We need a full-size walking robot on two legs for our own experiments on balance and gait, twenty a year so that several teams can run trials side by side. Make it adult-sized: between 1.5 and 1.9 m tall, and no wider than 900 mm with its arms hanging, so it goes through the lab doors. Our control software is written for 21 driven axes; how you share them out is up to you. Aim for 60 kg. It runs on 48 V, and I want two hours on a charge at an average of 400 W.

It has to crouch until the knees are bent 120°, stand on one leg for as long as a trial takes, and briefly carry its whole weight on one toe. The arms need at least 500 mm from shoulder to fingertip and should hold 1.5 kg strapped to each hand, in any direction. The hands needn't grip. It needs to see what is in front of it. It only works indoors, on flat floors.

There is a hoist over every test area, and the robot always hangs from it when it's switched off, so it doesn't have to hold itself up without power. Someone across the room must be able to cut the motors while the computer keeps logging. I also want to change the battery and the fuses while it hangs, with hand tools. A prototype machine shop makes the parts. At this number there will be no moulds or dies, and two technicians do all the assembly.

**Design reasoning**

**What the legs must hold**

1. **Load cases.** My estimate by link is 15.8 kg for the torso, 6.4 for the pelvis, 5 for each arm and 18.5 for each leg: 69 kg. All loads use that.
   - One leg, trunk upright, hip roll: (32 kg × 0.105 m + 18.5 kg × 0.229 m) × 9.81 = 75 N m.
   - One toe, 172 mm ahead of the ankle: 69 × 9.81 × 0.172 = 116 N m.
   - Crouch with the shins 45° forward: the knees are 400 × sin 45° = 283 mm ahead of the ankles and the middle of the sole 47 mm, so the lever is 236 mm. The floor's 338 N under each foot gives 80 N m, and the weight of shin and foot takes about 8 off: 72 N m at the knee.

**Sharing out 21 axes**

2. **Layout.** Six axes in each leg, four in each arm and one at the waist make 21. Neck and wrists are fixed, because balance and gait need the legs first.

3. **Hip order: roll, yaw, pitch.** Three axes through one point would be easier to control, but the pitch drive alone is 132 mm across and 76 long, and two 92 mm drives would have to nest round it. I let roll and yaw cross 155 mm above pitch. The roll drive lies behind the pelvis and turns a cradle. The yaw drive stands in the cradle and carries an arm over the thigh to the pitch drive's outer end. Software has to carry the offset.

4. **Knee drive at the hip.** At the knee, its motor and reducer alone (1.53 kg) would add 1.53 × 0.315² = 0.15 kg m² to every leg swing. It sits on the hip pitch axis instead, on the thigh's inner side. Putting both large drives outside would widen the hips from 510 to about 660 mm. The price is a gap of only 47 mm between the legs.

**Getting torque to knee and ankle**

5. **Knee linkage.** Crank, rod and shin lever form a parallelogram with 58 mm levers. The 135° of travel leaves 45° to the dead centres, so I put 22.5° at each end. There the lever arm is 58 × sin 22.5° = 22.2 mm, and the drive's peak of 227 N m puts 10.2 kN in the rod. Its weakest section, 2 × 5 × 13 mm beside the eye's bore, sees 78 MPa; notch and fatigue there are still to be worked out. The rod's spherical bearings are rated 47 kN static. The knee turns in two needle bearings of 21 kN each.

6. **Ankle linkage.** Motors at the ankle would load the end of the leg. Two drives lie crosswise in the calf and work a heel shaft through two rods: together for pitch, opposed for roll. In mid-range the pair gives 2 × 30 × 74/68 = 65 N m rated and 195 peak in pitch, and 48 and 145 in roll. Standing on the edge of one sole takes 69 × 9.81 × 0.05 = 34 N m of roll.

**One drive, several sizes**

7. **Common build.** Each drive has a turned housing with a web: frameless motor behind, reducer in front, crossed roller bearing at the output. A thin spindle brings the output angle back through the rotor, so both encoders and the motor driver share one board. Two dowels locate each case and take the reaction.

8. **Reducers.** Leg and waist drives have planetary reducers, because they take the shocks of landing. Shoulder pitch shares the hip yaw's reducer. The other six arm drives use a flat 100:1 strain wave gear, which fits 16 mm of length. Hip roll also has a longer motor. With the 14 mm stack of the other 92 mm drives it would be rated 72 N m, 3 short of what one leg needs; its 18 mm stack gives 72 × 18 / 14 = 93 N m. The price is 4 mm of length, 0.1 kg and a top speed of 260° a second instead of 335.

| Axis | Needed, N m | Rated / peak, N m |
|---|---|---|
| Hip roll | 75 | 93 / 192 |
| Hip pitch, knee | 72 at the knee in a crouch | 76 / 227 |
| Hip yaw | to be tested | 20 / 96 |
| Ankle pitch | 116 briefly | 65 / 195 |
| Waist | to be tested | 40 / 192 |
| Shoulder pitch | about 15 | 20 / 96 |
| Shoulder roll | about 15 | 16 / 37 |
| Arm twist, elbow | below shoulder roll | 16 / 37 |

   The shoulder figure is 1.5 kg at 511 mm, 7.5 N m, plus about 3.9 kg of arm at 0.2 m.

9. **Yaw bearing.** The whole leg tilts on it. The peaks of hip pitch and roll together give √(227² + 192²) = 297 N m, so it gets a 60 × 90 × 13 bearing good for 900 N m static.

**Frame and skin**

10. **Frame.** Most joint links are milled from 7075-T6. The hip plate is 16 mm thick because its 60 mm neck takes about 140 N m on one leg: 140,000 / (60 × 16² / 6) = 55 MPa, about a third of the alloy's fatigue strength. The torso is a cage of plates with a 2 mm shear panel across its front. Highly loaded small shafts are 42CrMo4, hardened and ground.

11. **Skin.** Shells are PA12, mostly 2.5 mm thick, sintered and painted. Moulding is out, and bent sheet can't follow the calf, which folds up between the thigh shells with 2.8 mm to spare at the ankle rods' screws. Nearly all shells screw on from outside; the visor is bonded to the helmet.

**Power, stopping and hanging**

12. **Battery and stop.** A pack of 48 V and 864 Wh slides in from behind. Two contactors in series feed the motors. A button on the back and a radio receiver open them through a two-channel safety relay, while the computer's supply stays live. No drive has a brake, since the robot hangs when it is off, from two M8 eyes rated 140 kg each. A stop in mid-trial, though, lets 69 kg fall. The hoist must therefore stay hooked to both eyes whenever the motors are live, through a self-locking fall arrester that pays out for walking and crouching; eyes and cage roof must be proved against its jerk before release, and its light pull will show in balance data. It also pays out under a slow lift, so plain slings must bridge it before the robot is hung up and switched off.

13. **Cables.** Each hip pitch drive and each knee has its own 6 mm² feed with a 40 A fuse. The ankles hang behind a 15 A fuse on the knee's board. Other branches are 1.5 mm² with 15 A. Clips or grips hold each cable on both sides of a joint, with a free loop between.

**Bought parts:** motors, reducers, bearings, rod ends, battery, computer, depth camera, inertial unit, contactors, relay, fans, plugs and screws.

**Making**
- Milled 7075: pelvis, thighs, shins, arm brackets and most of the cage. Holes in plate edges are drilled in jigs.
- Turned: drive housings, hubs, rotor shafts, neck, forearms.
- Laser-cut: cage panel and foot plates; the shelves, battery strap and camera bracket are also bent.
- Sintered PA12: every shell except the visor, which is tinted resin.

**Assembly**
1. Build 21 drives on the bench.
2. Bolt up the pelvis with its roll, yaw and waist drives.
3. Build each shin with its ankle drives, foot and rods.
4. Close each thigh's two halves over crank, rod and knee.
5. Hang the legs on the hip arms with four M6 screws each.
6. Set the cage on the waist, then add shelves, roof and front panel.
7. Fit the torso shells, eyes and battery, then the head and arms.

For service, the breastplate comes off with two screws and exposes the power board's fuses through a window in the panel. The battery door has four screws, and the keeper behind it two.

**Check against the brief**
- Height 1.5 to 1.9 m: met. 70 + 400 + 315 + 933 = 1,718 mm.
- Width 900 mm: met, 748 over the elbows.
- 21 axes: met.
- Walking: not shown yet. Joint torques and speeds over a stride, hip yaw and waist included, must be worked out.
- 60 kg: missed, about 69 kg by estimate. Can you accept that? I need your answer before release: losing 9 kg would take smaller drives and so cost torque, as the whole battery weighs only 4.8 kg.
- 48 V, two hours at 400 W: 864 / 400 = 2.2 h when new, but missed once the pack has aged to 80%: 1.7 h. It must grow to 1,000 Wh, which adds about 0.8 kg. The average draw is to be tested.
- Crouch to 120°: met, as the knee reaches 135°. Staying down there takes 72 of 76 N m by estimate, with the ankles at the end of their 45°, and is to be tested. If the knees overheat, the weight must shift forward: 10 mm takes off 3.4 N m.
- One leg for any time: met by estimate, as hip roll needs 75 N m against 93 rated. The knee holds its rating only while the weight is within 123 mm of it, so the leg must stay fairly straight.
- One toe: met in mid-range, with 116 of 195 N m peak. The ends of ankle travel are to be tested.
- Reach 500 mm: met, 565.
- 1.5 kg a hand: about 15 of 16 N m with the arm held out sideways. To be tested. An arm over 0.4 kg heavier would need a larger roll gear.
- Seeing ahead: met, by the depth camera, whose flat front glass closes an opening in the visor.
- Remote stop with the computer live: provided, to be tested.
- Battery and fuses while hanging: met for the battery and the power board's fuses. The ankles' fuses sit on the knee drives' boards, under a lid between the legs, and access there is to be tested. If a hand can't reach them, they must move outside the thigh.
- Twenty a year without moulds or dies: met.
- Assembly by two technicians: open. The hours for 20 robots must be added up before release.

Weak spots still to be settled:
- The knee's end stops are metal on metal, with no buffer for a fall; rubber ones must be added.
- With both legs straight, one rolls inward only about 9° before the shoes meet. Software must limit that, and paired hip yaw at extreme hip angles.
- Ankle roll narrows at the ends of pitch; its limits must be mapped for the software.
- Drive temperatures still need measuring; a drive that overheats needs more cooling.

design.py (build123d, millimetres) builds the pieces and their assembly, and ends with product, the parts list, where each made piece names the folder of its shop programs. Its other words: bodies: what moves as one, the first standing still; joins: how the copies of a body hold; joints: a tree, each at 0 in the pose drawn; loops: pins that close a linkage; couples: gears, screws, belts and cables; cables: drawn only; order: each copy with the way it comes from, and how far; show: about six seconds of the product at work; yearly: how many are made in a year; spec: the ratings, loads, sizes and flows of such a product; drives: what moves each axis; tools: tool points with their payload; balances: it walks, flies, swims or balances. Part 1 of 5:

FILE: design.py
"""Full-size research biped with 21 driven axes. It faces -y; its left is +x."""

import math
from collections import defaultdict, namedtuple
from functools import cache

from build123d import *


# ---------------------------------------------------------------- Skeleton
# Trunk sizes count from the middle of the hip pitch axis, limb sizes from each link's upper joint.
THIGH, SHIN, ANKLE_HEIGHT = 315, 400, 70
LEG_X = 124                                   # leg plane
ROLL_X, ROLL_Z = 105, 155                     # hip roll axis; the yaw axis crosses it
WAIST_Y = 40
SHOULDER_X, SHOULDER_Y, SHOULDER_Z = 315, 31, 648
UPPER_ARM, FOREARM, HAND = 248, 209, 108

LEAN = 6
THIGH_ANGLE = {1: 30.5, -1: 43}               # ahead of plumb
SHIN_ANGLE = {1: 11.5, -1: 29}                # behind plumb; both soles are level
ARM_BACK, ARM_IN, ARM_TWIST, ELBOW_BEND = 7, 4, 8, 34
HIP_HEIGHT = ANKLE_HEIGHT + THIGH * math.cos(math.radians(THIGH_ANGLE[1])) + SHIN * math.cos(math.radians(SHIN_ANGLE[1]))

# ---------------------------------------------------------------- Fits and screws
# Every machine screw takes medium thread locker, which also seals the holes through the hubs. Bonded seats take retaining compound, which lets go at 250 C.
SLIP, CUP_PLAY, SPIGOT_PLAY = 0.04, 0.08, 0.12      # on diameter: pilot, end cup, large spigot
BOND, SEAT = 0.06, 0.02                       # bonded: stator or magnet; bearing ring, gear or pin
GRIP, TIGHT, DRIVEN = 0.01, 0.03, 0.04        # interference: k5 journal with a shoulder; fit without one in steel, in aluminium
LEAD = 0.4                                    # lead-in chamfer
PITCH = {2.5: 0.45, 3: 0.5, 4: 0.7, 5: 0.8, 6: 1, 8: 1.25}
CLEAR = {2.5: 2.9, 3: 3.4, 4: 4.5, 5: 5.5, 6: 6.6}
COUNTERBORE = {3: 6.5, 4: 8, 5: 9.5, 6: 11}
PILOT_HOLE = 2.3                              # for 2.9 thread-forming screws in nylon

# ---------------------------------------------------------------- Joint drives
# A drive's z = 0 is its front face; it lies below that, its output stands above, its socket looks along +x.
Drive = namedtuple("Drive", "name d circle screw front_d front_circle race race_width gear gear_length stages motor poles gap_d yoke_d stack room journal out_circle out_screw "
                            "pilot dowel hub_circle hub_screw peg sun_shank cup_bore board lead_hole lead_circle fin_depth ports kin own", defaults=(None, ()))
# A planetary reducer's stages, from the output back: ratio, planets and face width. At peak torque, with one planet taking a fifth more than its share,
# no tooth sees over 350 MPa at its root or 1450 MPa on its flank.
Stage = namedtuple("Stage", "ratio planets face")
# width, height, depth on the board, and how far the mated plug reaches past the board's edge; its row of holes from that edge: place and size of minus, plus and CAN
Port = namedtuple("Port", "width height inset reach row pins")
XT30 = Port(13.5, 5.4, 12, 19, 10.4, ((2.5, 2), (7.5, 2), (10.5, 0.7), (12.3, 0.7)))          # XT30(2+2), 15 A lasting, 30 A peak
XT90 = Port(23, 10.4, 20, 28, 16, ((6.05, 3.8), (16.95, 3.8), (10.5, 0.7), (12.5, 0.7)))      # XT90(2+2), 45 A lasting, 90 A peak
SMALL = Drive("Small", d=78, circle=72, screw=3, front_d=78, front_circle=72, race=(50, 66), race_width=8, gear=60, gear_length=16, stages=(),
              motor=60, poles=14, gap_d=37, yoke_d=28, stack=10, room=17, journal=(12, 21), out_circle=38, out_screw=4, pilot=12, dowel=3,
              hub_circle=20, hub_screw=3, peg=4, sun_shank=8, cup_bore=64, board=62, lead_hole=1.4, lead_circle=44, fin_depth=6, ports=(XT30, XT30))
MEDIUM = Drive("Medium", d=92, circle=84, screw=4, front_d=92, front_circle=84, race=(60, 76), race_width=8, gear=72, gear_length=20, stages=(Stage(4, 5, 6), Stage(4.5, 3, 2.5)),
               motor=76, poles=20, gap_d=52, yoke_d=42, stack=14, room=21, journal=(15, 24), out_circle=46, out_screw=5, pilot=20, dowel=4,
               hub_circle=32, hub_screw=4, peg=6, sun_shank=10, cup_bore=76, board=74, lead_hole=2, lead_circle=56, fin_depth=5.5, ports=(XT30, XT30))
LARGE = Drive("Large", d=132, circle=123, screw=5, front_d=132, front_circle=123, race=(90, 106), race_width=8, gear=102, gear_length=15, stages=(Stage(4, 5, 6), Stage(4.5, 3, 2.5)),
              motor=114, poles=28, gap_d=90, yoke_d=78, stack=21, room=28, journal=(17, 26), out_circle=70, out_screw=6, pilot=24, dowel=5,
              hub_circle=50, hub_screw=5, peg=8, sun_shank=12, cup_bore=113, board=112, lead_hole=3.6, lead_circle=94, fin_depth=6.5, ports=(XT90, XT30))
# The other drives share all but their own pieces with one of these. The ankle's has a longer motor and a planetary reducer, which yields to a hard landing.
# The hip yaw's has a heavy output bearing, because the whole leg tilts on it: 900 N m static, against 297 from the peaks of hip pitch and roll together.
ANKLE = SMALL._replace(name="Ankle", gear_length=23, stages=(Stage(4, 5, 8), Stage(4, 5, 3), Stage(3, 3, 2.5)), stack=15, room=22, dowel=4, hub_circle=26, peg=5,
                       kin=SMALL, own=("housing", "hub", "spindle", "rotor shaft", "stator", "magnet ring", "reducer"))
YAW = MEDIUM._replace(name="Yaw", front_d=106, front_circle=98, race=(60, 90), race_width=13,
                      kin=MEDIUM, own=("housing", "hub", "spindle", "front ring", "output bearing"))
# Waist and hip roll have a longer housing, for three stages.
SLOW = MEDIUM._replace(name="Slow", gear_length=27, stages=(Stage(4, 5, 11), Stage(3, 4, 4), Stage(3, 3, 2.5)), kin=MEDIUM, own=("housing", "spindle", "reducer"))
# The hip roll's also has a longer motor: with the waist's it would be rated 72 N m, and standing on one leg takes 75.
ROLL = SLOW._replace(name="Roll", stages=(Stage(4, 5, 11), Stage(4, 5, 4), Stage(4, 3, 2.5)), stack=18, room=25,
                     own=("housing", "spindle", "rotor shaft", "stator", "magnet ring", "reducer"))
FRONT_RING, RACE_FRONT = 3, 4                 # depths behind the front face
CLAMP_GAP, RACE_RELIEF = 0.2, 0.5             # the front ring stands off by the gap, so that it squeezes a bearing that is up to 0.12 narrow
SHIM, SHIM_RIM = 0.5, 5                       # the reducer's output seats on the hub; a shim on its rim, picked 0.02 over the gap, nips the bearing's inner ring
OUTPUT, PILOT_HEIGHT = 4, 2.5                 # the output face stands proud
HUB_HEAD, SEAL_SECTION = 4, 6                 # on diameter, over the bearing's bore and over the hub's head
SEAL_LIP, SEAL_GRIP = 0.6, 0.2                # on diameter: the lip on the hub, the rim in its bore
WEB, ROTOR_BEARING, WINDING, WEB_RECESS = 6, 5, 3, 3.5
DOG_WIDTH, DOG_DEPTH = 4, 3                   # the slot in the rotor shaft that drives the reducer
CUP_FLOOR, CUP_BOSS, CUP_SPIGOT, LEDGE, CUP_RIM, BOARD = 3, 3, 2, 2.5, 12, 1.6
LID, LID_POST, LID_HEAD = 1.5, 6.5, (5, 2.7)  # the lid is sunk in the cup by its skin's thickness, and stands out as far
SPINDLE, SPINDLE_SEAT, ENCODER_MAGNET, MAGNET_SEAT, ENCODER_RING, SENSOR_GAP = 5, 7, (3, 2), 3.05, 2, 2
CASE_SPIGOT, CASE_PEG, FIN_PITCH, FIN_GAP = 1.5, 3, 5, 3.5
CASE_DOWELS, DOWEL_SEAT = (120, 240), 5       # on the screws' circle; they take the reaction torque
CARRIER_FLANGE, HUB_WASHER, ROTOR_DISC, PHASE_HOLE = 3, 3, 6, 5.5
CARRIER_BOSS, CARRIER_PLATE, GEAR_PLAY, MESH_GAP = (3.5, 3), 2, 0.5, 0.2      # a tapped boss: across, over its thread, and high
RING_WALL, INPUT_RING_WALL = 4, 5             # outside the pitch circle: round the output stage, and round the stages before it
CASE_WELLS, HUB_WELLS, ROTOR_WINDOWS = (8, 120, 11.5), (14, 44, 11), (19, 49)      # they lighten the large housing, hub and rotor: across, circle, depth
FLEXSPLINE, FLEX_BOSS, FLEX_PILOT = 43, (27, 6), (10, 3)
ENGAGED = {3: 8.5, 4: 9.5, 5: 10.5}           # most that a screw enters the housing
PORT_GAP = 0.5
LEDGE_RELIEF = 9                              # scallops in the board's ledge keep the metal off bare solder pads
GAP_PAD, GAP_PAD_X = (22, 66, 3), -23         # under the large board's transistors
CABLE, FEED = 5, 9                            # 2 x 1.5 mm2 and 2 x 6 mm2, each with a CAN pair
CLIP_WALL, CLIP_WIDTH, CLIP_TAB = 1, 9, 6.5   # P-clips; the screw lies this far from the bore

# ---------------------------------------------------------------- Pelvis and hips
PELVIS_FRONT, PELVIS_BACK, PELVIS_PLATE = -80, 98, 10       # inner faces of the upright plates
DECK_Z, DECK, DECK_HALF = 232, 12, 140
DECK_SCREWS, DECK_NOSE = (-100, -35, 35, 100), 112
CRADLE_UNDER, CRADLE_FLOOR, CRADLE_RIM, CRADLE_TOP, CRADLE_R, CRADLE_WALL = 116, 124, 140, 192, 59, 12
YAW_SOCKET, KEY_WAY = 60, 9                                 # from the side toward the back; holes for the key to the lowest roll screws
BELT_BRACKET, BELT_BRACKET_SCREWS = 3, (-44, 68)
DECK_CLIP, REAR_CLIP, ARM_CLIP = (133, 16), (88, 90), (174, 102)
IMU, IMU_Y, IMU_SCREWS = (44, 38, 22), -48, [(-17, 0), (17, 0)]
PIVOT = (20, 32, 7)                                         # bearing 6804
ARM_UNDER, ARM_TOP, ARM_HALF, ARM_HEEL, ARM_HEEL_X, ARM_WELL = 92, 112, 30, 70, 213, 13.5
HIP_PLATE, HIP_PLATE_WELL = 16, 11.5                        # its neck bears 140 N m on one leg: 55 MPa
HIP_SCREWS, HIP_DOWELS = [(y, z) for y in (-17, 17) for z in (82, 104)], [(-24, 93), (24, 93)]      # the dowels take the pitch torque
DOWEL = 6
HIP_CAP_D, HIP_CAP_DEPTH, HIP_CAP_CIRCLE = 152, 32, 112
ROLL_CAP_D, ROLL_CAP_POST = 128, 12

# ---------------------------------------------------------------- Legs
THIGH_IN, THIGH_OUT, THIGH_HALF, SPINE_HALF = 17, 29, 25, 9   # faces of the frame plates
SPINE_SCREWS, SPINE_DOWELS = [(0, z) for z in (-96, -142, -188, -234)], [(0, -119), (0, -211)]
SPINE_CLIPS, SHIN_CLIP = [(-THIGH_IN / 2, z) for z in (-108, -165)], 31
THIGH_BOSSES = [(-44, -92), (44, -92), (-17, -226), (19, -256)]
THIGH_LUG_ROOT = (16, -267, 8)                                # on the knee drum, for the lowest of these screws
CRANK_RELIEF = (-15, 0, -240, -212)                           # in the boss above it, for the ankle crank's tip when the knee is on its stop
THIGH_WINDOW, THIGH_WINDOWS = 18, [(30, 17.5), (30, -17.5), (28, -54)]
KNEE_FACE = -23                                               # the knee drive is let into the inner plate, which leaves 47 between the two legs
KNEE_SOCKET = 130                                             # from the back, over the top: the plugs stand upright in the walking stance, where hip yaw doesn't bring them together
KNEE, KNEE_SHAFT, KNEE_BOSS = (20, 37, 17), 22, (48, 36)      # needle bearing NA4904-2RS, 21 kN static; its inner ring is 1 wider
KNEE_WASHER, KNEE_PLAY = (26, 44, 1.5), 0.1
KNEE_LEVER, KNEE_PHASE = 58, 22.5                             # crank and shin lever; their lead on the straight leg, where the drive's peak puts 10.2 kN in the rod
# spherical plain bearings: bore, outside, ball, widths of the inner and the outer ring
ROD_EYE, CRANK_BEARING = (12, 26, 22, 15, 9), (12, 22, 18, 10, 7)      # GEH12, 47 kN static; GE12, 28 kN
ROD_DEPTH, ROD_WIDTH, ROD_EYE_R, FORK_HALF, EAR, CRANK_POST, CRANK_PIN = 15, 13, 18, ROD_EYE[3] / 2 + 0.1, 16, 24, 40
SHIN_HALF, SHIN_FLOOR, SHIN_SEAT = 36, 5, 84                  # each ankle drive's seat is a cup that stands out of the frame on its output's side
SHIN_RING, SHIN_HOLLOW = 43, (46, -36, -24)
ANKLE_DRIVES = (-100, -182)                                   # upper drive works the outer rod
ANKLE_CRANK, ANKLE_LEVER, ANKLE_PHASE, ANKLE_ROD_X = 68, 74, 12, 55
CRANK_IN, CRANK_OUT, CRANK_BOSS = 38.5, 46, 26
# A male rod end M8; then the screw that keeps it on its journal, with its length, the depth of its hole, and its washer
RodEnd = namedtuple("RodEnd", "ball width bore eye eye_width neck length screw screw_length thread washer")
HEEL_END = RodEnd(ball=22, width=18, bore=10, eye=28, eye_width=8, neck=19, length=40, screw=6, screw_length=10, thread=12, washer=(12, 6.4, 1.6))      # the eye tilts by 33 degrees
# At the cranks a rod hardly tilts, and a narrow rod end, ISO 12240-4 series E size 8, folds inside the thigh shell with its screw
CRANK_END = RodEnd(ball=13, width=8, bore=8, eye=24, eye_width=6, neck=20, length=42, screw=4, screw_length=6, thread=7, washer=(12, 4.3, 1))
# Each ball sits on a ground steel journal, solid at its root: 165 MPa at most at the drive's peak of 1770 N in the rod. The screw only keeps it on.
JOURNAL_SHORT, STUD_HEAD = 0.2, (18, 1.5)                     # a journal ends this far inside its ball
ROD_D, ROD_START, ROD_THREAD = 13, 28, 19                     # the rod begins this far from the eye
CROSS_X, CROSS_Y, CROSS_Z, ANKLE_PIN = 17, 21, 9.5, 10        # half sizes
ROLL_PIN, PITCH_PIN, PIN_CAP, PIN_CAP_SCREWS = 60, 22, 2, [(0, -11), (0, 11)]
BUSH_D, BUSH_LENGTH, BUSH_FLANGE, END_PLAY = 14, 10, 1, 0.15
SHIN_BOSSES = [(-32, -62), (10, -240)]
TOE, HEEL, FOOT_HALF, SOLE, FOOT_PLATE = -172, 78, 50, 5, 6
BLOCK_HALF, BLOCK_SCREWS, HEEL_SHAFT = 12, [(0, y) for y in (-48, -28, 28, 56)], 14
FOOT_BOSSES = [(-28, -110), (28, -110), (-32, 50), (32, 50)]

# ---------------------------------------------------------------- Torso cage
BASE, CAGE_IN, CAGE_OUT, CAGE_FRONT, CAGE_BACK, CAGE_TOP, ROOF = 12, 127, 135, -62, 122, 700, 8
CAGE_SCREWS = (-36, 30, 105)
SHELVES, SHELF_SCREWS, SHELF_FLANGE, SHELF_DROP, SHEET = (464, 562), (-25, 95), 22, 14, 2
SHELF_POST, SHELF_WAY, SHELF_WAYS = 45, 32, [(-100, 30), (100, 30)]
SHELF_WINDOW = (-38, 38, -36, 26, 10)                       # air rises through it to the power board and the computer
CAGE_TOE, BRACE_FOOT, BRACE_HALF = CAGE_FRONT + 20, 104, 137      # the cage's lower front corners are cut back for the rib shells
BRACE_SIDE_SCREWS, BRACE_BASE_SCREWS, BRACE_ROOF_SCREWS = (425, 500, 575, 690), (30, 96), (51, 112)
FUSE_WINDOW = (-84, 84, 468, 536, 10)                       # with the breastplate off, a hand reaches the fuses through it
PEG, PEG_D, PEG_LENGTH, PEG_GROMMET = (104, 525), 6.3, 10, (6, 12)      # the breastplate's pegs, tight in grommets of this bore and hole
BATTERY, BATTERY_Y, BATTERY_SEAT, LINER = (190, 180, 84), (CAGE_FRONT + CAGE_BACK) / 2, 1.5, 1      # it slides out to the rear
KEEPER, KEEPER_SCREWS, KEEPER_PAD = (90, 36, 3), [(-30, 5), (30, 5)], 26
PAD, PAD_GAP, STRAP_PADS = (56, 15, 3), 2, (-55, 55)       # foam, squeezed by a third
STRAP_WIDTH, STRAP_SCREWS = 60, [(x, y) for x in (-111, 111) for y in (-18, 18)]
BATTERY_PLUG = (36, 16, 30)                                 # right-angled, on the pack's rear face; its leads go up
BASE_WAY, BASE_WAY_D = (111.5, -20), 26                     # ahead of the waist axis, so that the cables stay inside the belt
LOOM = ((-4.6, 0, FEED), (4.6, 0, FEED), (0, -6.2, CABLE), (0, 6.2, CABLE))      # the four cables that cross the waist on each side
SIDE_CLIP, CLINCH = (60, 548), (5.4, 7.9)                   # a clinch nut's hole and body
POWER_BOARD, POWER_BOARD_Y, STANDOFF = (160, 90), -12, 8
POWER_BOARD_SCREWS = [(x, y) for x in (-75, 75) for y in (-40, 40)]
POWER_PLUGS = {**{f"{name} {branch}": (side * x, y) for side, name in ((1, "left"), (-1, "right"))
                  for branch, x, y in (("hip", 50, 16), ("knee", 50, -10), ("pelvis", 72, 25), ("arm", 72, -26))},
               "waist": (50, -35), "bus": (-17, 37), "minus": (0, 37), "feed": (17, 37), "plus": (32, 37), "charge": (63, 39), "resistor": (-38, 38), "converter": (8, -26),
               "relay": (-58, -38), "computer": (16, -39), "buses": (-10, -39), "left fan": (-34, -39), "right fan": (-45, -39)}
POWER_TERMINALS, LEG_FUSE = ("plus", "minus", "feed", "bus"), (-20, 5.5)        # M5 bushes; a leg fuse's place from its plug
# size, place on its shelf, fixing holes
CONTACTORS = [((40, 60, 46), (x, 82), [(0, -24), (0, 24)]) for x in (-80, -36)]
RESISTOR = (48, 66, 26), (20, 78), [(-18, -18), (18, 18)]
SAFETY_RELAY = (45, 64, 40), (80, 82), [(0, -26), (0, 26)]
CONVERTER = (44, 62, 20), (92, -24), [(0, -25), (0, 25)]
RECEIVER = (40, 30, 16), (-92, -24), [(-14, 0), (14, 0)]
COMPUTER = (117, 112, 42), (0, 10), [(x, y) for x in (-47.5, 47.5) for y in (-45, 45)]
FAN, FAN_DEPTH, FAN_X, FAN_Z, FAN_SEAT, FAN_SCREWS = 60, 15, 62, 600, 158, [(-25, -25), (25, 25)]
STOP_Z, STOP_HOLE = 668, 22.5
PANEL = {"Power button": (-55, STOP_Z), "Reset button": (55, STOP_Z), "Charge socket": (0, 535)}
PANEL_DEPTH = 28
EYE, EYE_WELL, EYE_SLOT = (108, 94), 52, 40                 # lifting eyes, DIN 580 M8, sunk in the back cover
CAMERA, CAMERA_Y, CAMERA_Z, CAMERA_SCREW = (90, 25, 25), -90, 848, 22.5
CAMERA_FRAME, CAMERA_PORT = (102, 37), [(0, 84, 21, 9), (20, 100, 30, 12)]      # the visor's opening: ahead of its frame's back, width, height, corner
NECK_Y, NECK_D, NECK_TOP, NECK_CIRCLE, NECK_WAY = 10, 56, 786, 48, 24
NECK_WAIST, NECK_FLANGE = 45, 15
CAMERA_BRACKET_HALF, CAMERA_BRACKET_BACK, CAMERA_BRACKET_TOP, CAMERA_PLUG = 30, 36, 10, 37
GRIP_WAY = 15                                 # a plug passes this hole, and a cord grip closes it

# ---------------------------------------------------------------- Arms
ROLL_FACE, BRACKET_PLATE, BRACKET_FOOT, BRACKET_HALF, BRACKET_CLIP = -33, 6, 12, 32, 25
YOKE_IN, YOKE_OUT, YOKE_TOP, YOKE_UNDER, YOKE_HALF, YOKE_SIDE, TWIST_SOCKET = -42, -50, -46, -54, 27, 41, 150
ELBOW_FACE, ELBOW_PLATE, ARM_DISC = 30, 7, 10
FORK_IN, FORK_OUT, FORK_TOP, FORK_UNDER = 46, 53, -77, -94
FOREARM_TOP, FOREARM_D, WRIST_D, FOREARM_WALL = -84, 70, 56, 2.5
WRIST_BORE, WRIST_STEM, WRIST_SCREW, WRIST_SEAT = 48, 52, 43, 27.5      # the hand's stem; height of its two screws over the wrist, and their seats
CHEEK_SCREWS = [(y, z) for y in (-15, 15) for z in (-32, -66)]
CAP_SCREWS, CAP_SIDE_SCREWS = [(-20, -50), (20, -50)], [(-30, -50), (30, -50)]
ARM_HALF_WIDTH, SLEEVE_SCREW_X, ELBOW_COVER_SCREWS = 27, 18, [(-27, -210), (27, -210)]
ELBOW_VENT, ELBOW_VENTS = 4, [(-22, -225), (22, -225)]

# ---------------------------------------------------------------- Skin
WALL, SEAM, BOSS_D, WELL_D, BOSS_FLOOR = 2.5, 1, 11, 6.6, 3
TORSO_BACK = 168
ARMOUR = 2.8                                  # the white plates lie this far outside the dark ones
# Facets of the left half, three points each
TORSO_FACETS = [
    [(0, -55, 750), (0, 100, 764), (90, 100, 764)],             # top
    [(0, -176, 622), (90, -176, 622), (0, -72, 748)],           # yoke
    [(0, -176, 622), (90, -176, 622), (0, -171, 484)],          # chest
    [(0, -171, 484), (90, -171, 484), (0, -122, 372)],          # midriff
    [(104, -176, 622), (88, -171, 484), (190, -137, 630)],       # chest wing
    [(104, -176, 622), (190, -137, 630), (188, -62, 738)],       # yoke wing
    [(88, -171, 484), (188, -130, 555), (82, -122, 372)],       # band wing
    [(180, -92, 492), (88, -112, 372), (152, -52, 372)],        # rib corner
    [(190, -137, 630), (209, -98, 631), (188, -131, 555)],      # flank bevels
    [(190, -137, 630), (209, -98, 631), (188, -62, 738)],
    [(172, -55, 752), (172, 100, 766), (209, 83, 726)],
    [(209, 0, 565), (209, 90, 565), (209, 0, 700)],             # flank
    [(209, 0, 565), (209, 90, 565), (181, 0, 400)],             # ribs
    [(181, 0, 400), (181, 90, 400), (152, 0, 350)],
    [(0, 106, 764), (90, 106, 764), (0, 168, 712)],             # back
    [(0, TORSO_BACK, 706), (90, TORSO_BACK, 706), (0, TORSO_BACK, 480)],
    [(0, 168, 480), (90, 168, 480), (0, 148, 340)],
    [(165, 168, 700), (165, 168, 560), (209, 120, 560)],
    [(165, 168, 560), (209, 120, 560), (130, 150, 372)],
    [(0, 0, 300), (90, 0, 300), (0, 90, 300)]]
BREAST_EDGE = [(85, 484, 8), (186, 555, 6), (188, 640), (188, 800)]          # seen from the front
CHEST_SLIT = (-12, 12, 637, 641, 1.5)
NECK_NOTCH = [(68, 673, 6), (92, 740), (92, 800)]
RIB_EDGE = [(84, 374, 6), (96, 334, 6), (135, 336, 10), (150, 351, 10), (260, 351), (260, 497), (168, 497, 8)]
ARMOUR_SEAM_Y, RIB_BACK, BAND_FOOT, BACK_SEAM_Z, COLLAR_FLOOR = 60, 126, 340, 498, 716
RIB_BOSSES = [(y, z) for y in (-54, 52) for z in (412, 474)]
FLANK_BOSSES = [(-27, 692), (-54, 601), (89, 692), (112, 590)]
ROOF_BOSS, COLLAR_SCREWS, FLANK_EDGE, FLANK_FOOT = (112, -12), [(-52, -30), (52, -30)], 179, 490
BAND_BOSS, BAND_WELL = 13, 8.4
DOOR_BOSSES, BACK_BOSSES = (385, 475), (530, 670)
SHOULDER_RING = (108, 136, 213)               # bore, outside, face
BELT_FACETS = [
    [(0, -144, 300), (80, -144, 300), (0, -144, 240)], [(80, -144, 300), (80, -144, 240), (142, -127, 300)], [(142, -127, 300), (142, -127, 240), (166, -76, 300)],
    [(166, 0, 300), (166, 90, 300), (166, 0, 280)], [(166, 0, 274), (166, 90, 274), (154, 0, 250)],
    [(80, -144, 240), (142, -127, 268), (84, -131, 226)], [(142, -127, 268), (166, -76, 274), (118, -106, 226)],
    [(166, 105, 300), (166, 105, 260), (120, 146, 300)], [(0, 146, 300), (90, 146, 300), (0, 146, 260)],
    [(0, 0, 350), (90, 0, 350), (0, 90, 350)], [(0, 0, 200), (90, 0, 200), (0, 90, 200)]]
BELLY_FACETS = [
    [(0, -149, 372), (60, -149, 372), (0, -158, 250)], [(0, -158, 250), (60, -158, 250), (0, -164, 197)],
    [(0, -164, 197), (35, -164, 197), (0, -122, 152)], [(0, -100, 152), (40, -100, 152), (0, -120, 152)],
    [(72, -158, 250), (32, -164, 197), (86, -128, 224)], [(88, -128, 224), (48, -122, 152), (88, -100, 224)],
    [(70, -158, 250), (73, -152, 330), (92, -130, 300)], [(68, -149, 372), (87, -149, 322), (68, -100, 372)],
    [(0, -100, 372), (60, -100, 372), (0, -140, 372)], [(0, -96, 200), (60, -96, 200), (0, -96, 300)]]
BELT_TOP, BELT_SEAM_Y = 319, 70
BELT_EDGE = [(-200, 226), (-98, 226), (-62, 251), (200, 251), (200, 140), (-200, 140)]     # seen from the side
BELT_BOSSES = [(-56, 272), (-56, 306), (86, 290)]
WAIST_SWEEP = 184                             # the ribs turn inside this radius, behind the belly plate

# z, front, back, half width, half width of the face
HEAD_ROWS = [(733, -112, -40, 36, 30), (750, -115, 20, 55, 36), (775, -118, 80, 70, 42), (800, -124, 104, 79, 48), (835, -134, 117, 84, 54),
             (870, -127, 123, 84, 54), (900, -98, 115, 77, 46), (920, -58, 96, 58, 32), (930, -18, 68, 32, 18), (933, 10, 44, 14, 8)]
VISOR_EDGE = [(-170, 782), (-112, 786, 10), (-92, 802, 10), (-92, 856, 16), (-50, 892, 60), (30, 919, 80), (150, 922), (150, 960), (-170, 960)]
CROWN_SEAM = 888                              # the tinted visor ends here
CROWN_SEAT, CROWN_SCREWS = 900, [(-50, 20), (50, 20)]      # the crown lifts off to reach camera and neck screws
# outline and floor of the ear recess, and of the shallow step behind it
EAR_SCOOPS = [([(-76, 802, 6), (-6, 826, 8), (18, 893, 8), (-42, 875, 30), (-76, 848, 10)], 74),
              ([(-20, 821, 6), (110, 866, 6), (100, 915, 6), (0, 915, 6)], 80)]

# z, front, back, half width
THIGH_ROWS = [(-19, -66, 70, 76), (-45, -83, 74, 82), (-85, -90, 76, 84), (-112, -80, 72, 80), (-145, -69, 61, 72), (-200, -61, 50, 69),
              (-260, -54, 43, 68), (-315, -50, 40, 68)]
THIGH_BULGE = [(-58, -8, 79, 92), (-100, -2, 79, 90), (-130, 8, 68, 80), (-160, 18, 52, 66)]
THIGH_SLOT, THIGH_RELIEF, THIGH_HEEL, KNEE_HOLLOW, KNEE_CAP_D, KNEE_CAP_X = 26, 69, -66, -112, 104, 78
# z, front, back, half width, crown of the front
SHIN_ROWS = [(-5, -50, 32, 52, 4), (-100, -50, 32, 53, 6), (-182, -45, 32, 53, 5), (-222, -40, 32, 52, 5), (-290, -29, 31, 38, 5), (-368, -23, 27, 35, 4)]
GUARD_FACETS = [[(0, -62, 12), (20, -62, 12), (0, -80, -48)], [(0, -80, -48), (20, -80, -48), (0, -52, -112)],
                [(26, -80, -48), (24, -62, 12), (40, -45, -48)], [(0, -50, 10), (20, -50, 10), (0, -60, 10)],
                [(0, -30, 0), (20, -30, 0), (0, -30, -90)], [(42, -45, 0), (42, -30, 0), (42, -45, -90)]]
CALF_X, CALF_PANEL = 59, [(-34, -30), (40, -30), (40, -200), (-26, -184)]
# y, half width, top
SHOE_ROWS = [(TOE - 4, 30, -52), (-160, 45, -46), (-130, 53, -41), (-70, 54, -33), (0, 52, -34), (45, 50, -36), (70, 44, -40), (HEEL + 4, 32, -50)]

CAP_HALF, CAP_DEPTH, ARM_SEAM, CAP_NOTCH = 46, 60, -78, -16
# z, half depth, half width, corner
SLEEVE_COLLAR = [(ARM_SEAM - SEAM, 60, 46, 15), (-89, 60, 46, 15), (-100, 51, 42.5, 15)]
SLEEVE_ROWS = [(-89, 53, 43, 16), (-150, 50, 43.5, 15), (-200, 45, 44.5, 10), (-UPPER_ARM, 44, 44.5, 9)]
SLEEVE_SEAM = [(-70, -148), (70, -204)]
SLEEVE_WAY, SLEEVE_WAY_X, SLEEVE_WAY_WALL = (8, -156), -44, 4
CHEEK_D, CHEEK_OUT, CUFF_END = 96, 59, -90
# z below the wrist, half width
HAND_ROWS = [(0, 27), (-12, 29), (-35, 27), (-75, 21), (-100, 17), (-HAND, 14)]
FINGER_SEAM, FINGER_ROOT = (2, 1.5), -6      # between the fingers: wide and deep, and where it begins


# ================================================================ Sketches and features
AXES = {"x": Vector(1, 0, 0), "y": Vector(0, 1, 0), "z": Vector(0, 0, 1)}
FAR = 1000


def polar(r, angle, u=0, v=0):
    return u + r * math.cos(math.radians(angle)), v + r * math.sin(math.radians(angle))


def pattern(circle, count=6, first=30, u=0, v=0):
    """Points on a bolt circle."""
    return [polar(circle / 2, first + 360 * k / count, u, v) for k in range(count)]


def both_sides(half):
    """An outline from its half at u > 0."""
    return [*half, *[(-u, *rest) for u, *rest in reversed(half)]]


def both_x(spots):
    return [(side * x, v) for x, v in spots for side in (1, -1)]


def moved(spots, u, v):
    return [(a + u, b + v) for a, b in spots]


def outline(corners):
    """A sketch through corners (u, v), or (u, v, radius) where they are rounded."""
    points, runs = [Vector(c[0], c[1]) for c in corners], []
    for k, corner in enumerate(corners):
        p, r = points[k], corner[2] if len(corner) > 2 else 0
        a, b = (points[k - 1] - p).normalized(), (points[(k + 1) % len(points)] - p).normalized()
        half = math.radians(a.get_angle(b)) / 2
        runs.append((p + a * r / math.tan(half), p + (a + b).normalized() * (r / math.sin(half) - r), p + b * r / math.tan(half)) if r else (p,))
    return joined(runs)


def around(circles):
    """A sketch drawn taut round circles (u, v, radius), anticlockwise; a negative radius is a hollow."""
    normals, runs = [], []
    for (u, v, r), (p, q, s) in zip(circles, [*circles[1:], circles[0]]):
        normals.append(math.degrees(math.atan2(q - v, p - u) - math.acos((r - s) / math.hypot(p - u, q - v))))
    for k, (u, v, r) in enumerate(circles):
        turn = (normals[k] - normals[k - 1]) % 360 - 360 * (r < 0)
        runs.append([Vector(polar(r, normals[k - 1] + turn * f, u, v)) for f in ((0, 0.5, 1) if r else (0,))])
    return joined(runs)


def joined(runs):
    """Corner points and three-point arcs, closed by lines."""
    edges = []
    for run, following in zip(runs, [*runs[1:], runs[0]]):
        if len(run) == 3:
            edges.append(Edge.make_three_point_arc(*run))
        if (following[0] - run[-1]).length > 1e-6:
            edges.append(Edge.make_line(run[-1], following[0]))
    return Face(Wire(edges))


def disc(d, u=0, v=0):
    return Face(Wire.make_circle(d / 2, Plane(origin=(u, v, 0))))


def panel(u0, u1, v0, v1, r=0):
    return outline([(u0, v0, r), (u1, v0, r), (u1, v1, r), (u0, v1, r)])


def inset(corners, by):
    """Corners of an anticlockwise outline, moved inward."""
    points, out = [Vector(c[0], c[1]) for c in corners], []
    for k, corner in enumerate(corners):
        a, b = (AXES["z"].cross(w.normalized()) for w in (points[k] - points[k - 1], points[(k + 1) % len(points)] - points[k]))
        p = points[k] + (a + b) * (by / (1 + a.dot(b)))
        out.append((p.X, p.Y, *(max(r - math.copysign(1, a.cross(b).Z) * by, 0.5) for r in corner[2:])))
    return out


def across(axis, at):
    """The sketch plane square to an axis: it carries (y, z), (x, z) or (x, y)."""
    return {"x": Plane.YZ.offset(at), "y": Plane.XZ.offset(-at), "z": Plane.XY.offset(at)}[axis]


def prism(axis, start, end, sketch):
    return Solid.extrude(across(axis, start) * sketch, AXES[axis] * (end - start))


def pad(axis, start, end, *sketches, mode=Mode.ADD):
    extrude([across(axis, start) * s for s in sketches], amount=end - start, dir=AXES[axis], mode=mode)


def pocket(axis, start, end, *sketches):
    pad(axis, start, end, *sketches, mode=Mode.SUBTRACT)


def trim(axis, sketch):
    pad(axis, -FAR, FAR, sketch, mode=Mode.INTERSECT)


def holes(axis, start, end, d, spots=((0, 0),)):
    pocket(axis, start, end, *[disc(d, *spot) for spot in spots])


def counterbored(axis, face, through, size, spots, depth=None, d=None):
    """Clearance holes for cap screws whose heads are sunk in face."""
    holes(axis, face, through, CLEAR[size], spots)
    holes(axis, face, face + math.copysign(depth or size + 0.5, through - face), d or COUNTERBORE[size], spots)


def tap_depth(size, engaged=None):
    """Depth of a blind tapped hole, with room for the tap beyond the screw."""
    return math.ceil((engaged or 2 * size) + 3 * PITCH[size] + 0.5)


def tapped(axis, face, way, size, spots, engaged=None):
    holes(axis, face, face + way * tap_depth(size, engaged), size, spots)


def chamfered(profile):
    """A turned profile of (d, z), or (d, z, chamfer), as (radius, z)."""
    points, out = [Vector(p[0] / 2, p[1]) for p in profile], []
    for k, p in enumerate(profile):
        near = (points[k - 1], points[(k + 1) % len(points)])
        out += [points[k] + (q - points[k]).normalized() * p[2] for q in near] if len(p) > 2 else [points[k]]
    return [(p.X, p.Y) for p in out]


def turned(profile, mode=Mode.ADD):
    revolve(Plane.XZ * outline(chamfered(profile)), Axis.Z, mode=mode)


def spun(corners, at=Location()):
    """A body of revolution about z, from corners (radius, z, rounding)."""
    return at * Solid.revolve(Plane.XZ * outline(corners), 360, Axis.Z)


def faceted(facets, blend, grow=0):
    """A symmetric body bounded by flat facets, with all edges blended; grow moves its whole surface outward."""
    facets = [[Vector(side * x, y, z) for x, y, z in facet] for facet in facets for side in (1, -1)]
    middle = sum((p for facet in facets for p in facet), Vector()) / (3 * len(facets))
    core = Solid.make_box(FAR, FAR, FAR, Plane(middle - Vector(FAR, FAR, FAR) / 2))
    for k, (a, b, c) in enumerate(facets):
        normal = (b - a).cross(c - a).normalized()
        normal *= math.copysign(1, normal.dot(a - middle))
        if k % 2 == 0 or abs(normal.X) > 1e-6:
            core = core.split(Plane(a - normal * blend, z_dir=normal), Keep.BOTTOM)
    return core.offset_3d([], blend + grow, kind=Kind.ARC)


def faired(rows, count):
    """Rows at even steps, on curves that pass through the given ones without overshoot."""
    steps = [math.dist(a, b) for a, b in zip(rows, rows[1:])]
    rates = [[(v - u) / h for u, v in zip(a, b)] for a, b, h in zip(rows, rows[1:], steps)]
    slopes = [rates[0], *([2 * p * q / (p + q) if p * q > 0 else 0 for p, q in zip(a, b)] for a, b in zip(rates, rates[1:])), rates[-1]]
    out = []
    for i in range(count):
        s, k = i * sum(steps) / (count - 1), 0
        while k < len(steps) - 1 and s > steps[k]:
            s, k = s - steps[k], k + 1
        t, h = s / steps[k], steps[k]
        out.append([(1 + 2 * t) * (1 - t) ** 2 * a + t * (1 - t) ** 2 * h * p + t * t * (3 - 2 * t) * b + t * t * (t - 1) * h * q
                    for a, b, p, q in zip(rows[k], rows[k + 1], slopes[k], slopes[k + 1])])
    return out


def lofted(rows, section, wall=0, ends=(0, 0), axis="z", count=14):
    """A smooth body through rows; section gives a row's corners. With wall, the room inside it, whose ends are moved by ends."""
    rows = [(rows[0][0] + ends[0], *rows[0][1:]), *rows[1:-1], (rows[-1][0] + ends[1], *rows[-1][1:])]
    return Solid.make_loft([across(axis, at) * outline(inset(section(*row), wall)).outer_wire() for at, *row in faired(rows, count)])


def screw_bosses(skin, axis, seat, way, spots):
    """Bosses from a seat on the frame out to the skin, each with a well for an M3 button head."""
    add([prism(axis, seat, seat + way * 150, disc(BOSS_D, *spot)) & skin for spot in spots])
    holes(axis, seat - way, seat + way * 150, CLEAR[3], spots)
    holes(axis, seat + way * BOSS_FLOOR, seat + way * 150, WELL_D, spots)


def on_output(size, axis, face, through, centre=(0, 0), dowel=0, sunk=None):
    """A link's seat on a drive's output: pilot bore, dowel hole at that angle, and six screw holes."""
    spots, way = pattern(size.out_circle, 6, dowel + 30, *centre), math.copysign(1, through - face)
    holes(axis, face, face + way * (PILOT_HEIGHT + 1), size.pilot, [centre])
    holes(axis, face, through, size.dowel + SLIP, [polar(size.out_circle / 2, dowel, *centre)])
    if sunk:
        counterbored(axis, through, face, size.out_screw, spots, sunk)
    else:
        holes(axis, face, through, CLEAR[size.out_screw], spots)


def case_holes(size, face, socket=0, centre=(0, 0)):
    return pattern(size.front_circle if face == "front" else size.circle, 6, socket + 30, *centre)


def case_dowels(size, face, sockets=(0,), centre=(0, 0)):
    angles = sorted({(socket + angle) % 360 for socket in sockets for angle in CASE_DOWELS})
    return [polar((size.front_circle if face == "front" else size.circle) / 2, angle, *centre) for angle in angles]


def on_case(size, axis, face, through, centre=(0, 0), sockets=(0,), sunk=None, held_at="front", bore=None):
    """A link's seat for a drive's case: the bore for the front spigot or for the lid, six screw holes that straddle the socket, and the dowel holes for each way
    that the socket may look. With bore, the lid has a recess, and that smaller bore goes through."""
    spots, pilot = case_holes(size, held_at, sockets[0], centre), size.race[1] if held_at == "front" else size.cup_bore
    holes(axis, face, through, bore or pilot, [centre])
    if bore:
        holes(axis, face, face + math.copysign(LID + 0.5, through - face), pilot, [centre])
    holes(axis, face, through, size.screw + SLIP, case_dowels(size, held_at, sockets, centre))
    if sunk:
        counterbored(axis, through, face, size.screw, spots, sunk)
    else:
        holes(axis, face, through, CLEAR[size.screw], spots)


def countersunk(axis, face, through, size, spots):
    head, turn = SUNK_HEADS[size][0], Rot(180 * (through < face), 0, 0)
    holes(axis, face, through, CLEAR[size], spots)
    add([spun([(0, 0), (head / 2, 0), (0, head / 2)], across(axis, face).location * Pos(*spot) * turn) for spot in spots], mode=Mode.SUBTRACT)


def ring(outside, bore, z0, z1, edge=0):
    """The turned profile of a plain ring."""
    return [(d, z, edge) if edge else (d, z) for d, z in ((bore, z0), (outside, z0), (outside, z1), (bore, z1))]


def mirrored(left):
    with BuildPart() as piece:
        add(left)
        mirror(about=Plane.YZ, mode=Mode.REPLACE)
    return piece.part


# ================================================================ Sizes that follow from the drives
def race_back(size):
    return -RACE_FRONT - size.race_width


def web_front(size):
    return race_back(size) - size.gear_length


def web_back(size):
    return web_front(size) - WEB


def cup_front(size):
    return web_back(size) - size.room


def housing_back(size):
    return cup_front(size) - CUP_SPIGOT


def stack_front(size):
    return web_back(size) - (size.room - size.stack) / 2


def rear_bearing(size):
    return cup_front(size) + CUP_BOSS - ROTOR_BEARING


def shaft_back(size):
    return rear_bearing(size) - 0.2


def cup_inside(size):
    return cup_front(size) - CUP_FLOOR


def board_z(size):
    return cup_inside(size) - LEDGE


def cup_back(size):
    return cup_inside(size) - CUP_RIM


def length(size):
    """From the front face to the rim of the end cup."""
    return -cup_back(size)


HIP_FACE = LEG_X + THIGH_OUT + OUTPUT + length(LARGE)        # rear face of the hip pitch drive
DECK_TOP = DECK_Z + DECK
BASE_Z = DECK_TOP + length(SLOW) + OUTPUT
CAGE_FOOT, ROOF_TOP = BASE_Z + BASE, CAGE_TOP + ROOF
SHOULDER_FACE = CAGE_OUT + length(MEDIUM) + OUTPUT
TWIST_FACE = YOKE_UNDER - length(SMALL) - OUTPUT
SLEEVE_SCREW = SLEEVE_SCREW_X, TWIST_FACE - ARM_DISC / 2
HOUSING_FRONT = -FRONT_RING - CLAMP_GAP
CAGE_MID, BELT_SEAT = (CAGE_IN + CAGE_OUT) / 2, DECK_HALF + BELT_BRACKET
BAND_POST, SHELF_TIE = [(SHELF_POST, z - SHELF_DROP) for z in SHELVES]
BRACE_FACE = CAGE_FRONT - SHEET
FOOT_TOP = SOLE + FOOT_PLATE - ANKLE_HEIGHT
KNEE_PIN = polar(KNEE_LEVER, 90 + KNEE_PHASE)
HEEL_PIN = polar(ANKLE_LEVER, ANKLE_PHASE)
# The flat behind the knee runs from the upper drive's ring to the hollow; it faces back and up by this angle.
CALF_RISE = SHIN_HOLLOW[1] - ANKLE_DRIVES[0]
CALF_SLOPE = math.degrees(math.atan2(CALF_RISE, SHIN_HOLLOW[0]) - math.acos((SHIN_RING - SHIN_HOLLOW[2]) / math.hypot(CALF_RISE, SHIN_HOLLOW[0])))
CALF_CLIP = Plane((0, *polar(SHIN_CLIP, CALF_SLOPE + 90, *polar(SHIN_RING, CALF_SLOPE, 0, ANKLE_DRIVES[0]))), (0, *polar(1, CALF_SLOPE - 90)), (0, *polar(1, CALF_SLOPE)))


# ================================================================ Joint drives: the made pieces
def case_pegs(size):
    return pattern(size.gear - 5, 2, 90)


def board_holes(size):
    return pattern(size.board - 7, 2, 90)


def phase_holes(size):
    return [polar(size.lead_circle / 2, angle) for angle in (144, 180, 216)]


def socket_half(size):
    return (sum(port.width for port in size.ports) + PORT_GAP) / 2


def port_edges(size):
    """Each socket with its first edge, as the board sees them: both lie the same way round."""
    return list(zip(size.ports, (-socket_half(size), socket_half(size) - size.ports[1].width)))


def socket_holes(size):
    return [(size.board / 2 - port.row, edge + y, d) for port, edge in port_edges(size) for y, d in port.pins]


def ledge_reliefs(size):
    """The soldered leads next to the ledge: the phases, and the sockets' outermost pins. The board lies in the cup turned over."""
    first, *_, last = socket_holes(size)
    return phase_holes(size) + [(x, -y) for x, y, _ in (first, last)]


def race_shoulder(size):
    """The smallest bore that bears on the output bearing's outer ring alone."""
    return size.race[1] - (size.race[1] - size.race[0]) // 4 - 2


def fin_gaps(size):
    """Front edges of the cooling grooves, between the tapped holes of the two ends."""
    keep = math.ceil(ENGAGED[size.screw] + 3 * PITCH[size.screw]) + 2
    return range(min(-FRONT_RING - keep, race_back(size) - 4 - 2 * (size.front_d > size.d)), housing_back(size) + keep + int(FIN_GAP) - 1, -FIN_PITCH)


def housing_profile(size):
    seat, race, gear, back, behind = size.journal[1] + SEAT, size.race[1] + SEAT, size.gear + SEAT, housing_back(size), race_back(size)
    flange = [(size.front_d, behind - 3, LEAD), (size.d, behind - 3)] if size.front_d > size.d else []
    shoulder = [(gear, behind - RACE_RELIEF, LEAD), (race_shoulder(size), behind - RACE_RELIEF), (race_shoulder(size), behind)] if race_shoulder(size) > size.gear else [(gear, behind, LEAD)]
    return [(size.front_d, HOUSING_FRONT, LEAD), *flange, (size.d, back, LEAD), (size.motor + BOND, back, LEAD), (size.motor + BOND, stack_front(size)),
            (size.motor - 3, stack_front(size)), (size.motor - 3, web_back(size)), (seat, web_back(size), LEAD), (seat, web_back(size) + ROTOR_BEARING),
            (seat - 3, web_back(size) + ROTOR_BEARING), (seat - 3, web_front(size)), (gear, web_front(size)), *shoulder, (race, behind), (race, HOUSING_FRONT, LEAD)]


@cache
def make_housing(size):
    with BuildPart() as housing:
        turned(housing_profile(size))
        for z in fin_gaps(size):
            turned(ring(size.d + 2, size.d - 2 * size.fin_depth, z, z - FIN_GAP), Mode.SUBTRACT)
        for face, z, inward in (("front", HOUSING_FRONT, -1), ("back", housing_back(size), 1)):
            tapped("z", z, inward, size.screw, case_holes(size, face), ENGAGED[size.screw])
            holes("z", z, z + inward * (DOWEL_SEAT + 0.5), size.screw + SEAT, case_dowels(size, face))
        holes("z", web_front(size), web_front(size) - 3.5, CASE_PEG + 0.1, case_pegs(size))
        turned(ring(size.gear - 11, size.journal[1] + 6, web_front(size), web_front(size) - WEB_RECESS), Mode.SUBTRACT)
        if size is LARGE:
            d, circle, deep = CASE_WELLS
            holes("z", HOUSING_FRONT, HOUSING_FRONT - deep, d, [polar(circle / 2, angle) for angle in range(0, 360, 10) if angle % 60 != 30 and angle not in CASE_DOWELS])
    return housing.part


def front_ring_profile(size):
    spigot, bore, shoulder = size.race[1] - SPIGOT_PLAY, size.race[0] + HUB_HEAD + SEAL_SECTION, race_shoulder(size)
    inner = [(shoulder, -RACE_FRONT), (shoulder, RACE_RELIEF - RACE_FRONT), (bore, RACE_RELIEF - RACE_FRONT)] if shoulder > bore else [(bore, -RACE_FRONT, 0.3)]
    return [(spigot, CASE_SPIGOT, LEAD), (spigot, 0), (size.front_d, 0, LEAD), (size.front_d, -FRONT_RING, LEAD), (spigot, -FRONT_RING), (spigot, -RACE_FRONT, 0.3),
            *inner, (bore, CASE_SPIGOT, LEAD)]


@cache
def make_front_ring(size):
    """Clamps the output bearing's outer ring and holds the seal."""
    with BuildPart() as front:
        turned(front_ring_profile(size))
        holes("z", 0, -FRONT_RING, CLEAR[size.screw], case_holes(size, "front"))
        holes("z", 0, -FRONT_RING, size.screw + SLIP, case_dowels(size, "front"))
    return front.part


def hub_seat(size):
    """Where the heads of the three screws lie that draw the reducer's output to the hub."""
    return race_back(size) + (9.5 if size.stages else 12.5)


def hub_tail(size):
    """A strain wave gear's flexspline is centred on a spigot of the hub."""
    return race_back(size) if size.stages else race_back(size) - HUB_WASHER - FLEX_PILOT[1]


def hub_profile(size):
    head, seat, pilot, top, back = size.race[0] + HUB_HEAD, size.race[0] - SEAT, size.pilot - SLIP, OUTPUT + PILOT_HEIGHT, race_back(size)
    spigot = [] if size.stages else [(FLEX_PILOT[0] - SEAT, back), (FLEX_PILOT[0] - SEAT, hub_tail(size), LEAD)]
    return [(0, top), (pilot, top, LEAD), (pilot, OUTPUT), (head, OUTPUT, 0.8), (head, -RACE_FRONT), (seat, -RACE_FRONT), (seat, back, LEAD), *spigot, (0, hub_tail(size))]

@cache
def make_hub(size):
    back = race_back(size)
    with BuildPart() as hub:
        turned(hub_profile(size))
        holes("z", OUTPUT, back, size.out_screw, pattern(size.out_circle))
        holes("z", OUTPUT, OUTPUT - 7, size.dowel + SEAT, [(size.out_circle / 2, 0)])
        counterbored("z", OUTPUT, back, size.hub_screw, pattern(size.hub_circle, 3, 60), OUTPUT - hub_seat(size))
        holes("z", back, back + 6, size.peg + SLIP, pattern(size.hub_circle, 3, 0))
        holes("z", hub_tail(size), hub_tail(size) + SPINDLE_SEAT + 0.5, SPINDLE + SEAT)          # the spindle stops where the reamer does
        if size.stages:
            holes("z", back, back + CARRIER_BOSS[1] + 0.5, size.hub_screw + CARRIER_BOSS[0] + 0.5, pattern(size.hub_circle, 3, 60))
        if size is LARGE:
            holes("z", back, back + HUB_WELLS[2], HUB_WELLS[0], pattern(HUB_WELLS[1]))
    return hub.part


def hub_washer_profile():
    bore, boss, rim, land, step = FLEX_PILOT[0] + 3, FLEX_BOSS[0] - 1, SMALL.race[0] + SHIM_RIM, SMALL.race[0] - SPIGOT_PLAY, HUB_WASHER - SHIM
    return [(bore, 0), (boss, 0, 0.2), (boss, 0.6), (rim, 0.6, 0.3), (rim, step), (land, step), (land, HUB_WASHER), (bore, HUB_WASHER)]


@cache
def make_hub_washer():
    """Seats on the hub and carries the shim for the output bearing's inner ring. It bears on the flexspline's boss only, and leaves the diaphragm free."""
    with BuildPart() as washer:
        turned(hub_washer_profile())
        holes("z", 0, HUB_WASHER, CLEAR[3], pattern(SMALL.hub_circle, 3, 60))
        holes("z", 0, HUB_WASHER, CLEAR[SMALL.peg], pattern(SMALL.hub_circle, 3, 0))
    return washer.part


def rotor_shaft_profile(size):
    journal, seat, bore = size.journal[0] - SEAT, size.yoke_d - BOND, size.sun_shank
    front, shoulder, tail = stack_front(size), rear_bearing(size) + ROTOR_BEARING, shaft_back(size) - ENCODER_RING
    return [(journal, web_front(size), LEAD), (journal, web_back(size)), (journal + 2.5, web_back(size)), (journal + 2.5, front + 1.5), (seat + 2, front + 1.5),
            (seat + 2, front), (seat, front), (seat, front - ROTOR_DISC, LEAD), (journal + 2.5, front - ROTOR_DISC), (journal + 2.5, shoulder),
            (journal, shoulder), (journal, shaft_back(size), 0.3), (size.journal[0] - 2, shaft_back(size)), (size.journal[0] - 2, tail), (bore, tail), (bore, web_front(size), LEAD)]


@cache
def make_rotor_shaft(size):
    with BuildPart() as shaft:
        turned(rotor_shaft_profile(size))
        pocket("z", web_front(size), web_front(size) - DOG_DEPTH, panel(-size.d, size.d, -DOG_WIDTH / 2, DOG_WIDTH / 2))
        if size is LARGE:
            holes("z", web_back(size), cup_front(size), ROTOR_WINDOWS[0], pattern(ROTOR_WINDOWS[1]))
    return shaft.part


def end_cup_profile(size):
    seat, spigot, ledge, boss = size.journal[1] + SEAT, size.motor + BOND - CUP_PLAY, size.board - 12, cup_front(size) + CUP_BOSS
    return [(seat + 4, boss, LEAD), (seat + 4, cup_front(size)), (spigot, cup_front(size), LEAD), (spigot, housing_back(size)), (size.d, housing_back(size), LEAD),
            (size.d, cup_back(size), LEAD), (size.cup_bore, cup_back(size), LEAD), (size.cup_bore, board_z(size)), (ledge, board_z(size)), (ledge, cup_inside(size)),
            (seat - 3, cup_inside(size)), (seat - 3, rear_bearing(size)), (seat, rear_bearing(size)), (seat, boss, LEAD)]


@cache
def make_end_cup(size):
    """Carries the rear rotor bearing and the driver board."""
    half = socket_half(size) + PORT_GAP
    with BuildPart() as cup:
        turned(end_cup_profile(size))
        holes("z", housing_back(size), cup_back(size), CLEAR[size.screw], case_holes(size, "back"))
        holes("z", housing_back(size), cup_back(size), size.screw + SLIP, case_dowels(size, "back"))
        holes("z", cup_front(size), board_z(size), 2.5, board_holes(size))
        holes("z", cup_front(size), board_z(size), PHASE_HOLE, phase_holes(size))
        holes("z", cup_inside(size), board_z(size), LEDGE_RELIEF, ledge_reliefs(size))
        pocket("z", board_z(size) - 1, cup_back(size), panel(0, size.d, -half, half))
    return cup.part


def lid_height(size):
    """Of the lid's outer face over the board."""
    return board_z(size) - BOARD - cup_back(size) + LID


@cache
def make_drive_cover(size):
    """Stands on the board, at z = 0, with two posts. Its edge centres a drive that is held by its back."""
    top, (tall, edge) = lid_height(size), port_edges(size)[0]
    with BuildPart() as lid:
        pad("z", top - 2 * LID, top, disc(size.cup_bore - SPIGOT_PLAY))
        holes("z", top - 2 * LID, top - LID, size.board - 16)
        pad("z", 0, top - 2 * LID, *[disc(LID_POST, *spot) for spot in board_holes(size)])
        holes("z", 0, top, CLEAR[2.5], board_holes(size))
        holes("z", top, top - LID_HEAD[1], LID_HEAD[0], board_holes(size))
        if tall.height > top - 2 * LID:
            pocket("z", 0, top, panel(size.board / 2 - tall.inset - 2, size.d, edge - PORT_GAP, edge + tall.width + PORT_GAP, 3.5))
    return lid.part


def spindle_end(size):
    return board_z(size) + SENSOR_GAP


def spindle_length(size):
    return hub_tail(size) + SPINDLE_SEAT - spindle_end(size)


def drilled_seat(d, depth):
    """A blind hole from z = 0 down, with the drill's point."""
    return [(0, 0), (d / 2, 0), (d / 2, -depth), (0, -depth - 0.3 * d)]


@cache
def make_spindle(size):
    """Brings the output's angle back through the rotor to the board; its long narrow gap in the sun keeps the grease in. The seat in its end centres the magnet."""
    with BuildPart() as spindle:
        pad("z", 0, spindle_length(size), disc(SPINDLE))
        add(spun(drilled_seat(MAGNET_SEAT, ENCODER_MAGNET[1]), Rot(180, 0, 0)), mode=Mode.SUBTRACT)
    return spindle.part


@cache
def make_driver_board(size):
    with BuildPart() as board:
        pad("z", 0, BOARD, disc(size.board))
        holes("z", 0, BOARD, 2.7, board_holes(size))
        holes("z", 0, BOARD, size.lead_hole, phase_holes(size))
        for x, y, d in socket_holes(size):
            holes("z", 0, BOARD, d, [(x, y)])
    return board.part


# ================================================================ Joint drives: the bought pieces
@cache
def make_ring(outside, bore, z0, z1, edge=0):
    """A bearing ring, magnet ring, washer or nut."""
    with BuildPart() as part:
        turned(ring(outside, bore, z0, z1, edge))
    return part.part


def make_race(size, outer):
    bore, outside = size.race
    pitch = (bore + outside) / 2
    return make_ring(*((outside, pitch + 0.1) if outer else (pitch - 0.1, bore)), race_back(size), -RACE_FRONT, 0.3)


def make_bearing_ring(bore, outside, width, outer):
    split = bore + 0.32 * (outside - bore)
    return make_ring(*((outside, split + 0.1) if outer else (split, bore)), 0, width, 0.3)


@cache
def make_seal(size):
    """Drawn relaxed: the rim presses into its bore and the lip onto the hub."""
    head = size.race[0] + HUB_HEAD
    rim = head + SEAL_SECTION + SEAL_GRIP
    with BuildPart() as seal:
        turned([(rim, 0.5), (rim, -3.5, 0.3), (head + 3.6, -3.5), (head + 3.6, -0.7), (head + 1.8, -0.7), (head + 1.8, -3.2), (head - SEAL_LIP, -2.4), (head + 0.6, -0.7), (head + 0.6, 0.5)])
    return seal.part


@cache
def make_stator(size):
    front, slots = stack_front(size), {14: 12, 20: 18, 28: 24}[size.poles]
    coil = math.pi * (size.gap_d + 2) / slots / 2 - 0.5
    with BuildPart() as stator:
        turned(ring(size.motor, size.gap_d, front, front - size.stack))
        pad("z", front + WINDING, front - size.stack - WINDING,
            *[panel(size.gap_d / 2 + 1, size.motor / 2 - 2.5, -coil, coil).rotate(Axis.Z, 360 * k / slots) for k in range(slots)])
    return stator.part


def make_magnet_ring(size):
    return make_ring(size.gap_d - 1, size.yoke_d, stack_front(size), stack_front(size) - size.stack)


def make_encoder_ring(size):
    return make_ring(size.journal[0] + 3, size.journal[0] - 2 + BOND, shaft_back(size), shaft_back(size) - ENCODER_RING)


def make_shim(size):
    return make_ring(size.race[0] + SHIM_RIM, size.race[0], race_back(size) - SHIM, race_back(size))


def mesh_front(size):
    return race_back(size) - CARRIER_FLANGE - GEAR_PLAY if size.stages else web_front(size) + 6.5


def stage_front(size, k):
    """Each stage has its own plane, behind the carrier plate that drives the next sun."""
    return mesh_front(size) - sum(stage.face + CARRIER_PLATE + GEAR_PLAY for stage in size.stages[:k])


def pitch_circles(size, k):
    """Of a stage's sun, planet and ring."""
    outer = size.gear - 2 * (INPUT_RING_WALL if k else RING_WALL)
    sun = outer / (size.stages[k].ratio - 1)
    return sun, (outer - sun) / 2, outer


def planet_spots(size, k):
    sun, planet, _ = pitch_circles(size, k)
    return pattern(sun + planet, size.stages[k].planets, 0)


@cache
def make_ring_gear(size):
    """The ring gear of a planetary reducer, or the circular spline of a strain wave gear."""
    with BuildPart() as gear:
        turned(ring(size.gear, pitch_circles(size, 1)[2] if size.stages else FLEXSPLINE + 0.4, mesh_front(size), web_front(size), 0.3))
        if size.stages:
            holes("z", mesh_front(size), stage_front(size, 1), pitch_circles(size, 0)[2])
        pad("z", web_front(size), web_front(size) - 2.5, *[disc(CASE_PEG, *spot) for spot in case_pegs(size)])
    return gear.part


@cache
def make_input_gear(size):
    """The wave generator, or all that drives a planetary reducer's output stage, with its shank and two drive dogs."""
    front, back, dog = mesh_front(size), web_front(size), (DOG_WIDTH - SLIP) / 2
    shank, collar = size.sun_shank - SEAT, size.journal[0] - 0.6
    with BuildPart() as gear:
        turned([(collar, front), (collar, back), (shank, back), (shank, back - 12, LEAD), (0, back - 12), (0, front)])
        if not size.stages:
            turned(ring(FLEXSPLINE - 1.3, shank, front, back + GEAR_PLAY, 0.3))
        # The suns, and the planets and carriers of the faster stages, are drawn as one
        for k, stage in enumerate(size.stages):
            (sun, planet, _), plane, spots = pitch_circles(size, k), stage_front(size, k), planet_spots(size, k)
            pad("z", plane, plane - stage.face - GEAR_PLAY / 2, disc(sun))
            if k:
                pad("z", plane + GEAR_PLAY / 2, plane + GEAR_PLAY / 2 + CARRIER_PLATE, around([(*spot, planet / 4) for spot in spots]))
                pad("z", plane + GEAR_PLAY / 2, plane, *[disc(planet / 3, *spot) for spot in spots])
                pad("z", plane, plane - stage.face, *[disc(planet - 2 * MESH_GAP, *spot) for spot in spots])
        pad("z", back, back - DOG_DEPTH + 0.2, disc(collar - 0.4) & panel(-collar, collar, -dog, dog))
        holes("z", front, back - 12, SPINDLE + 0.6)
    return gear.part
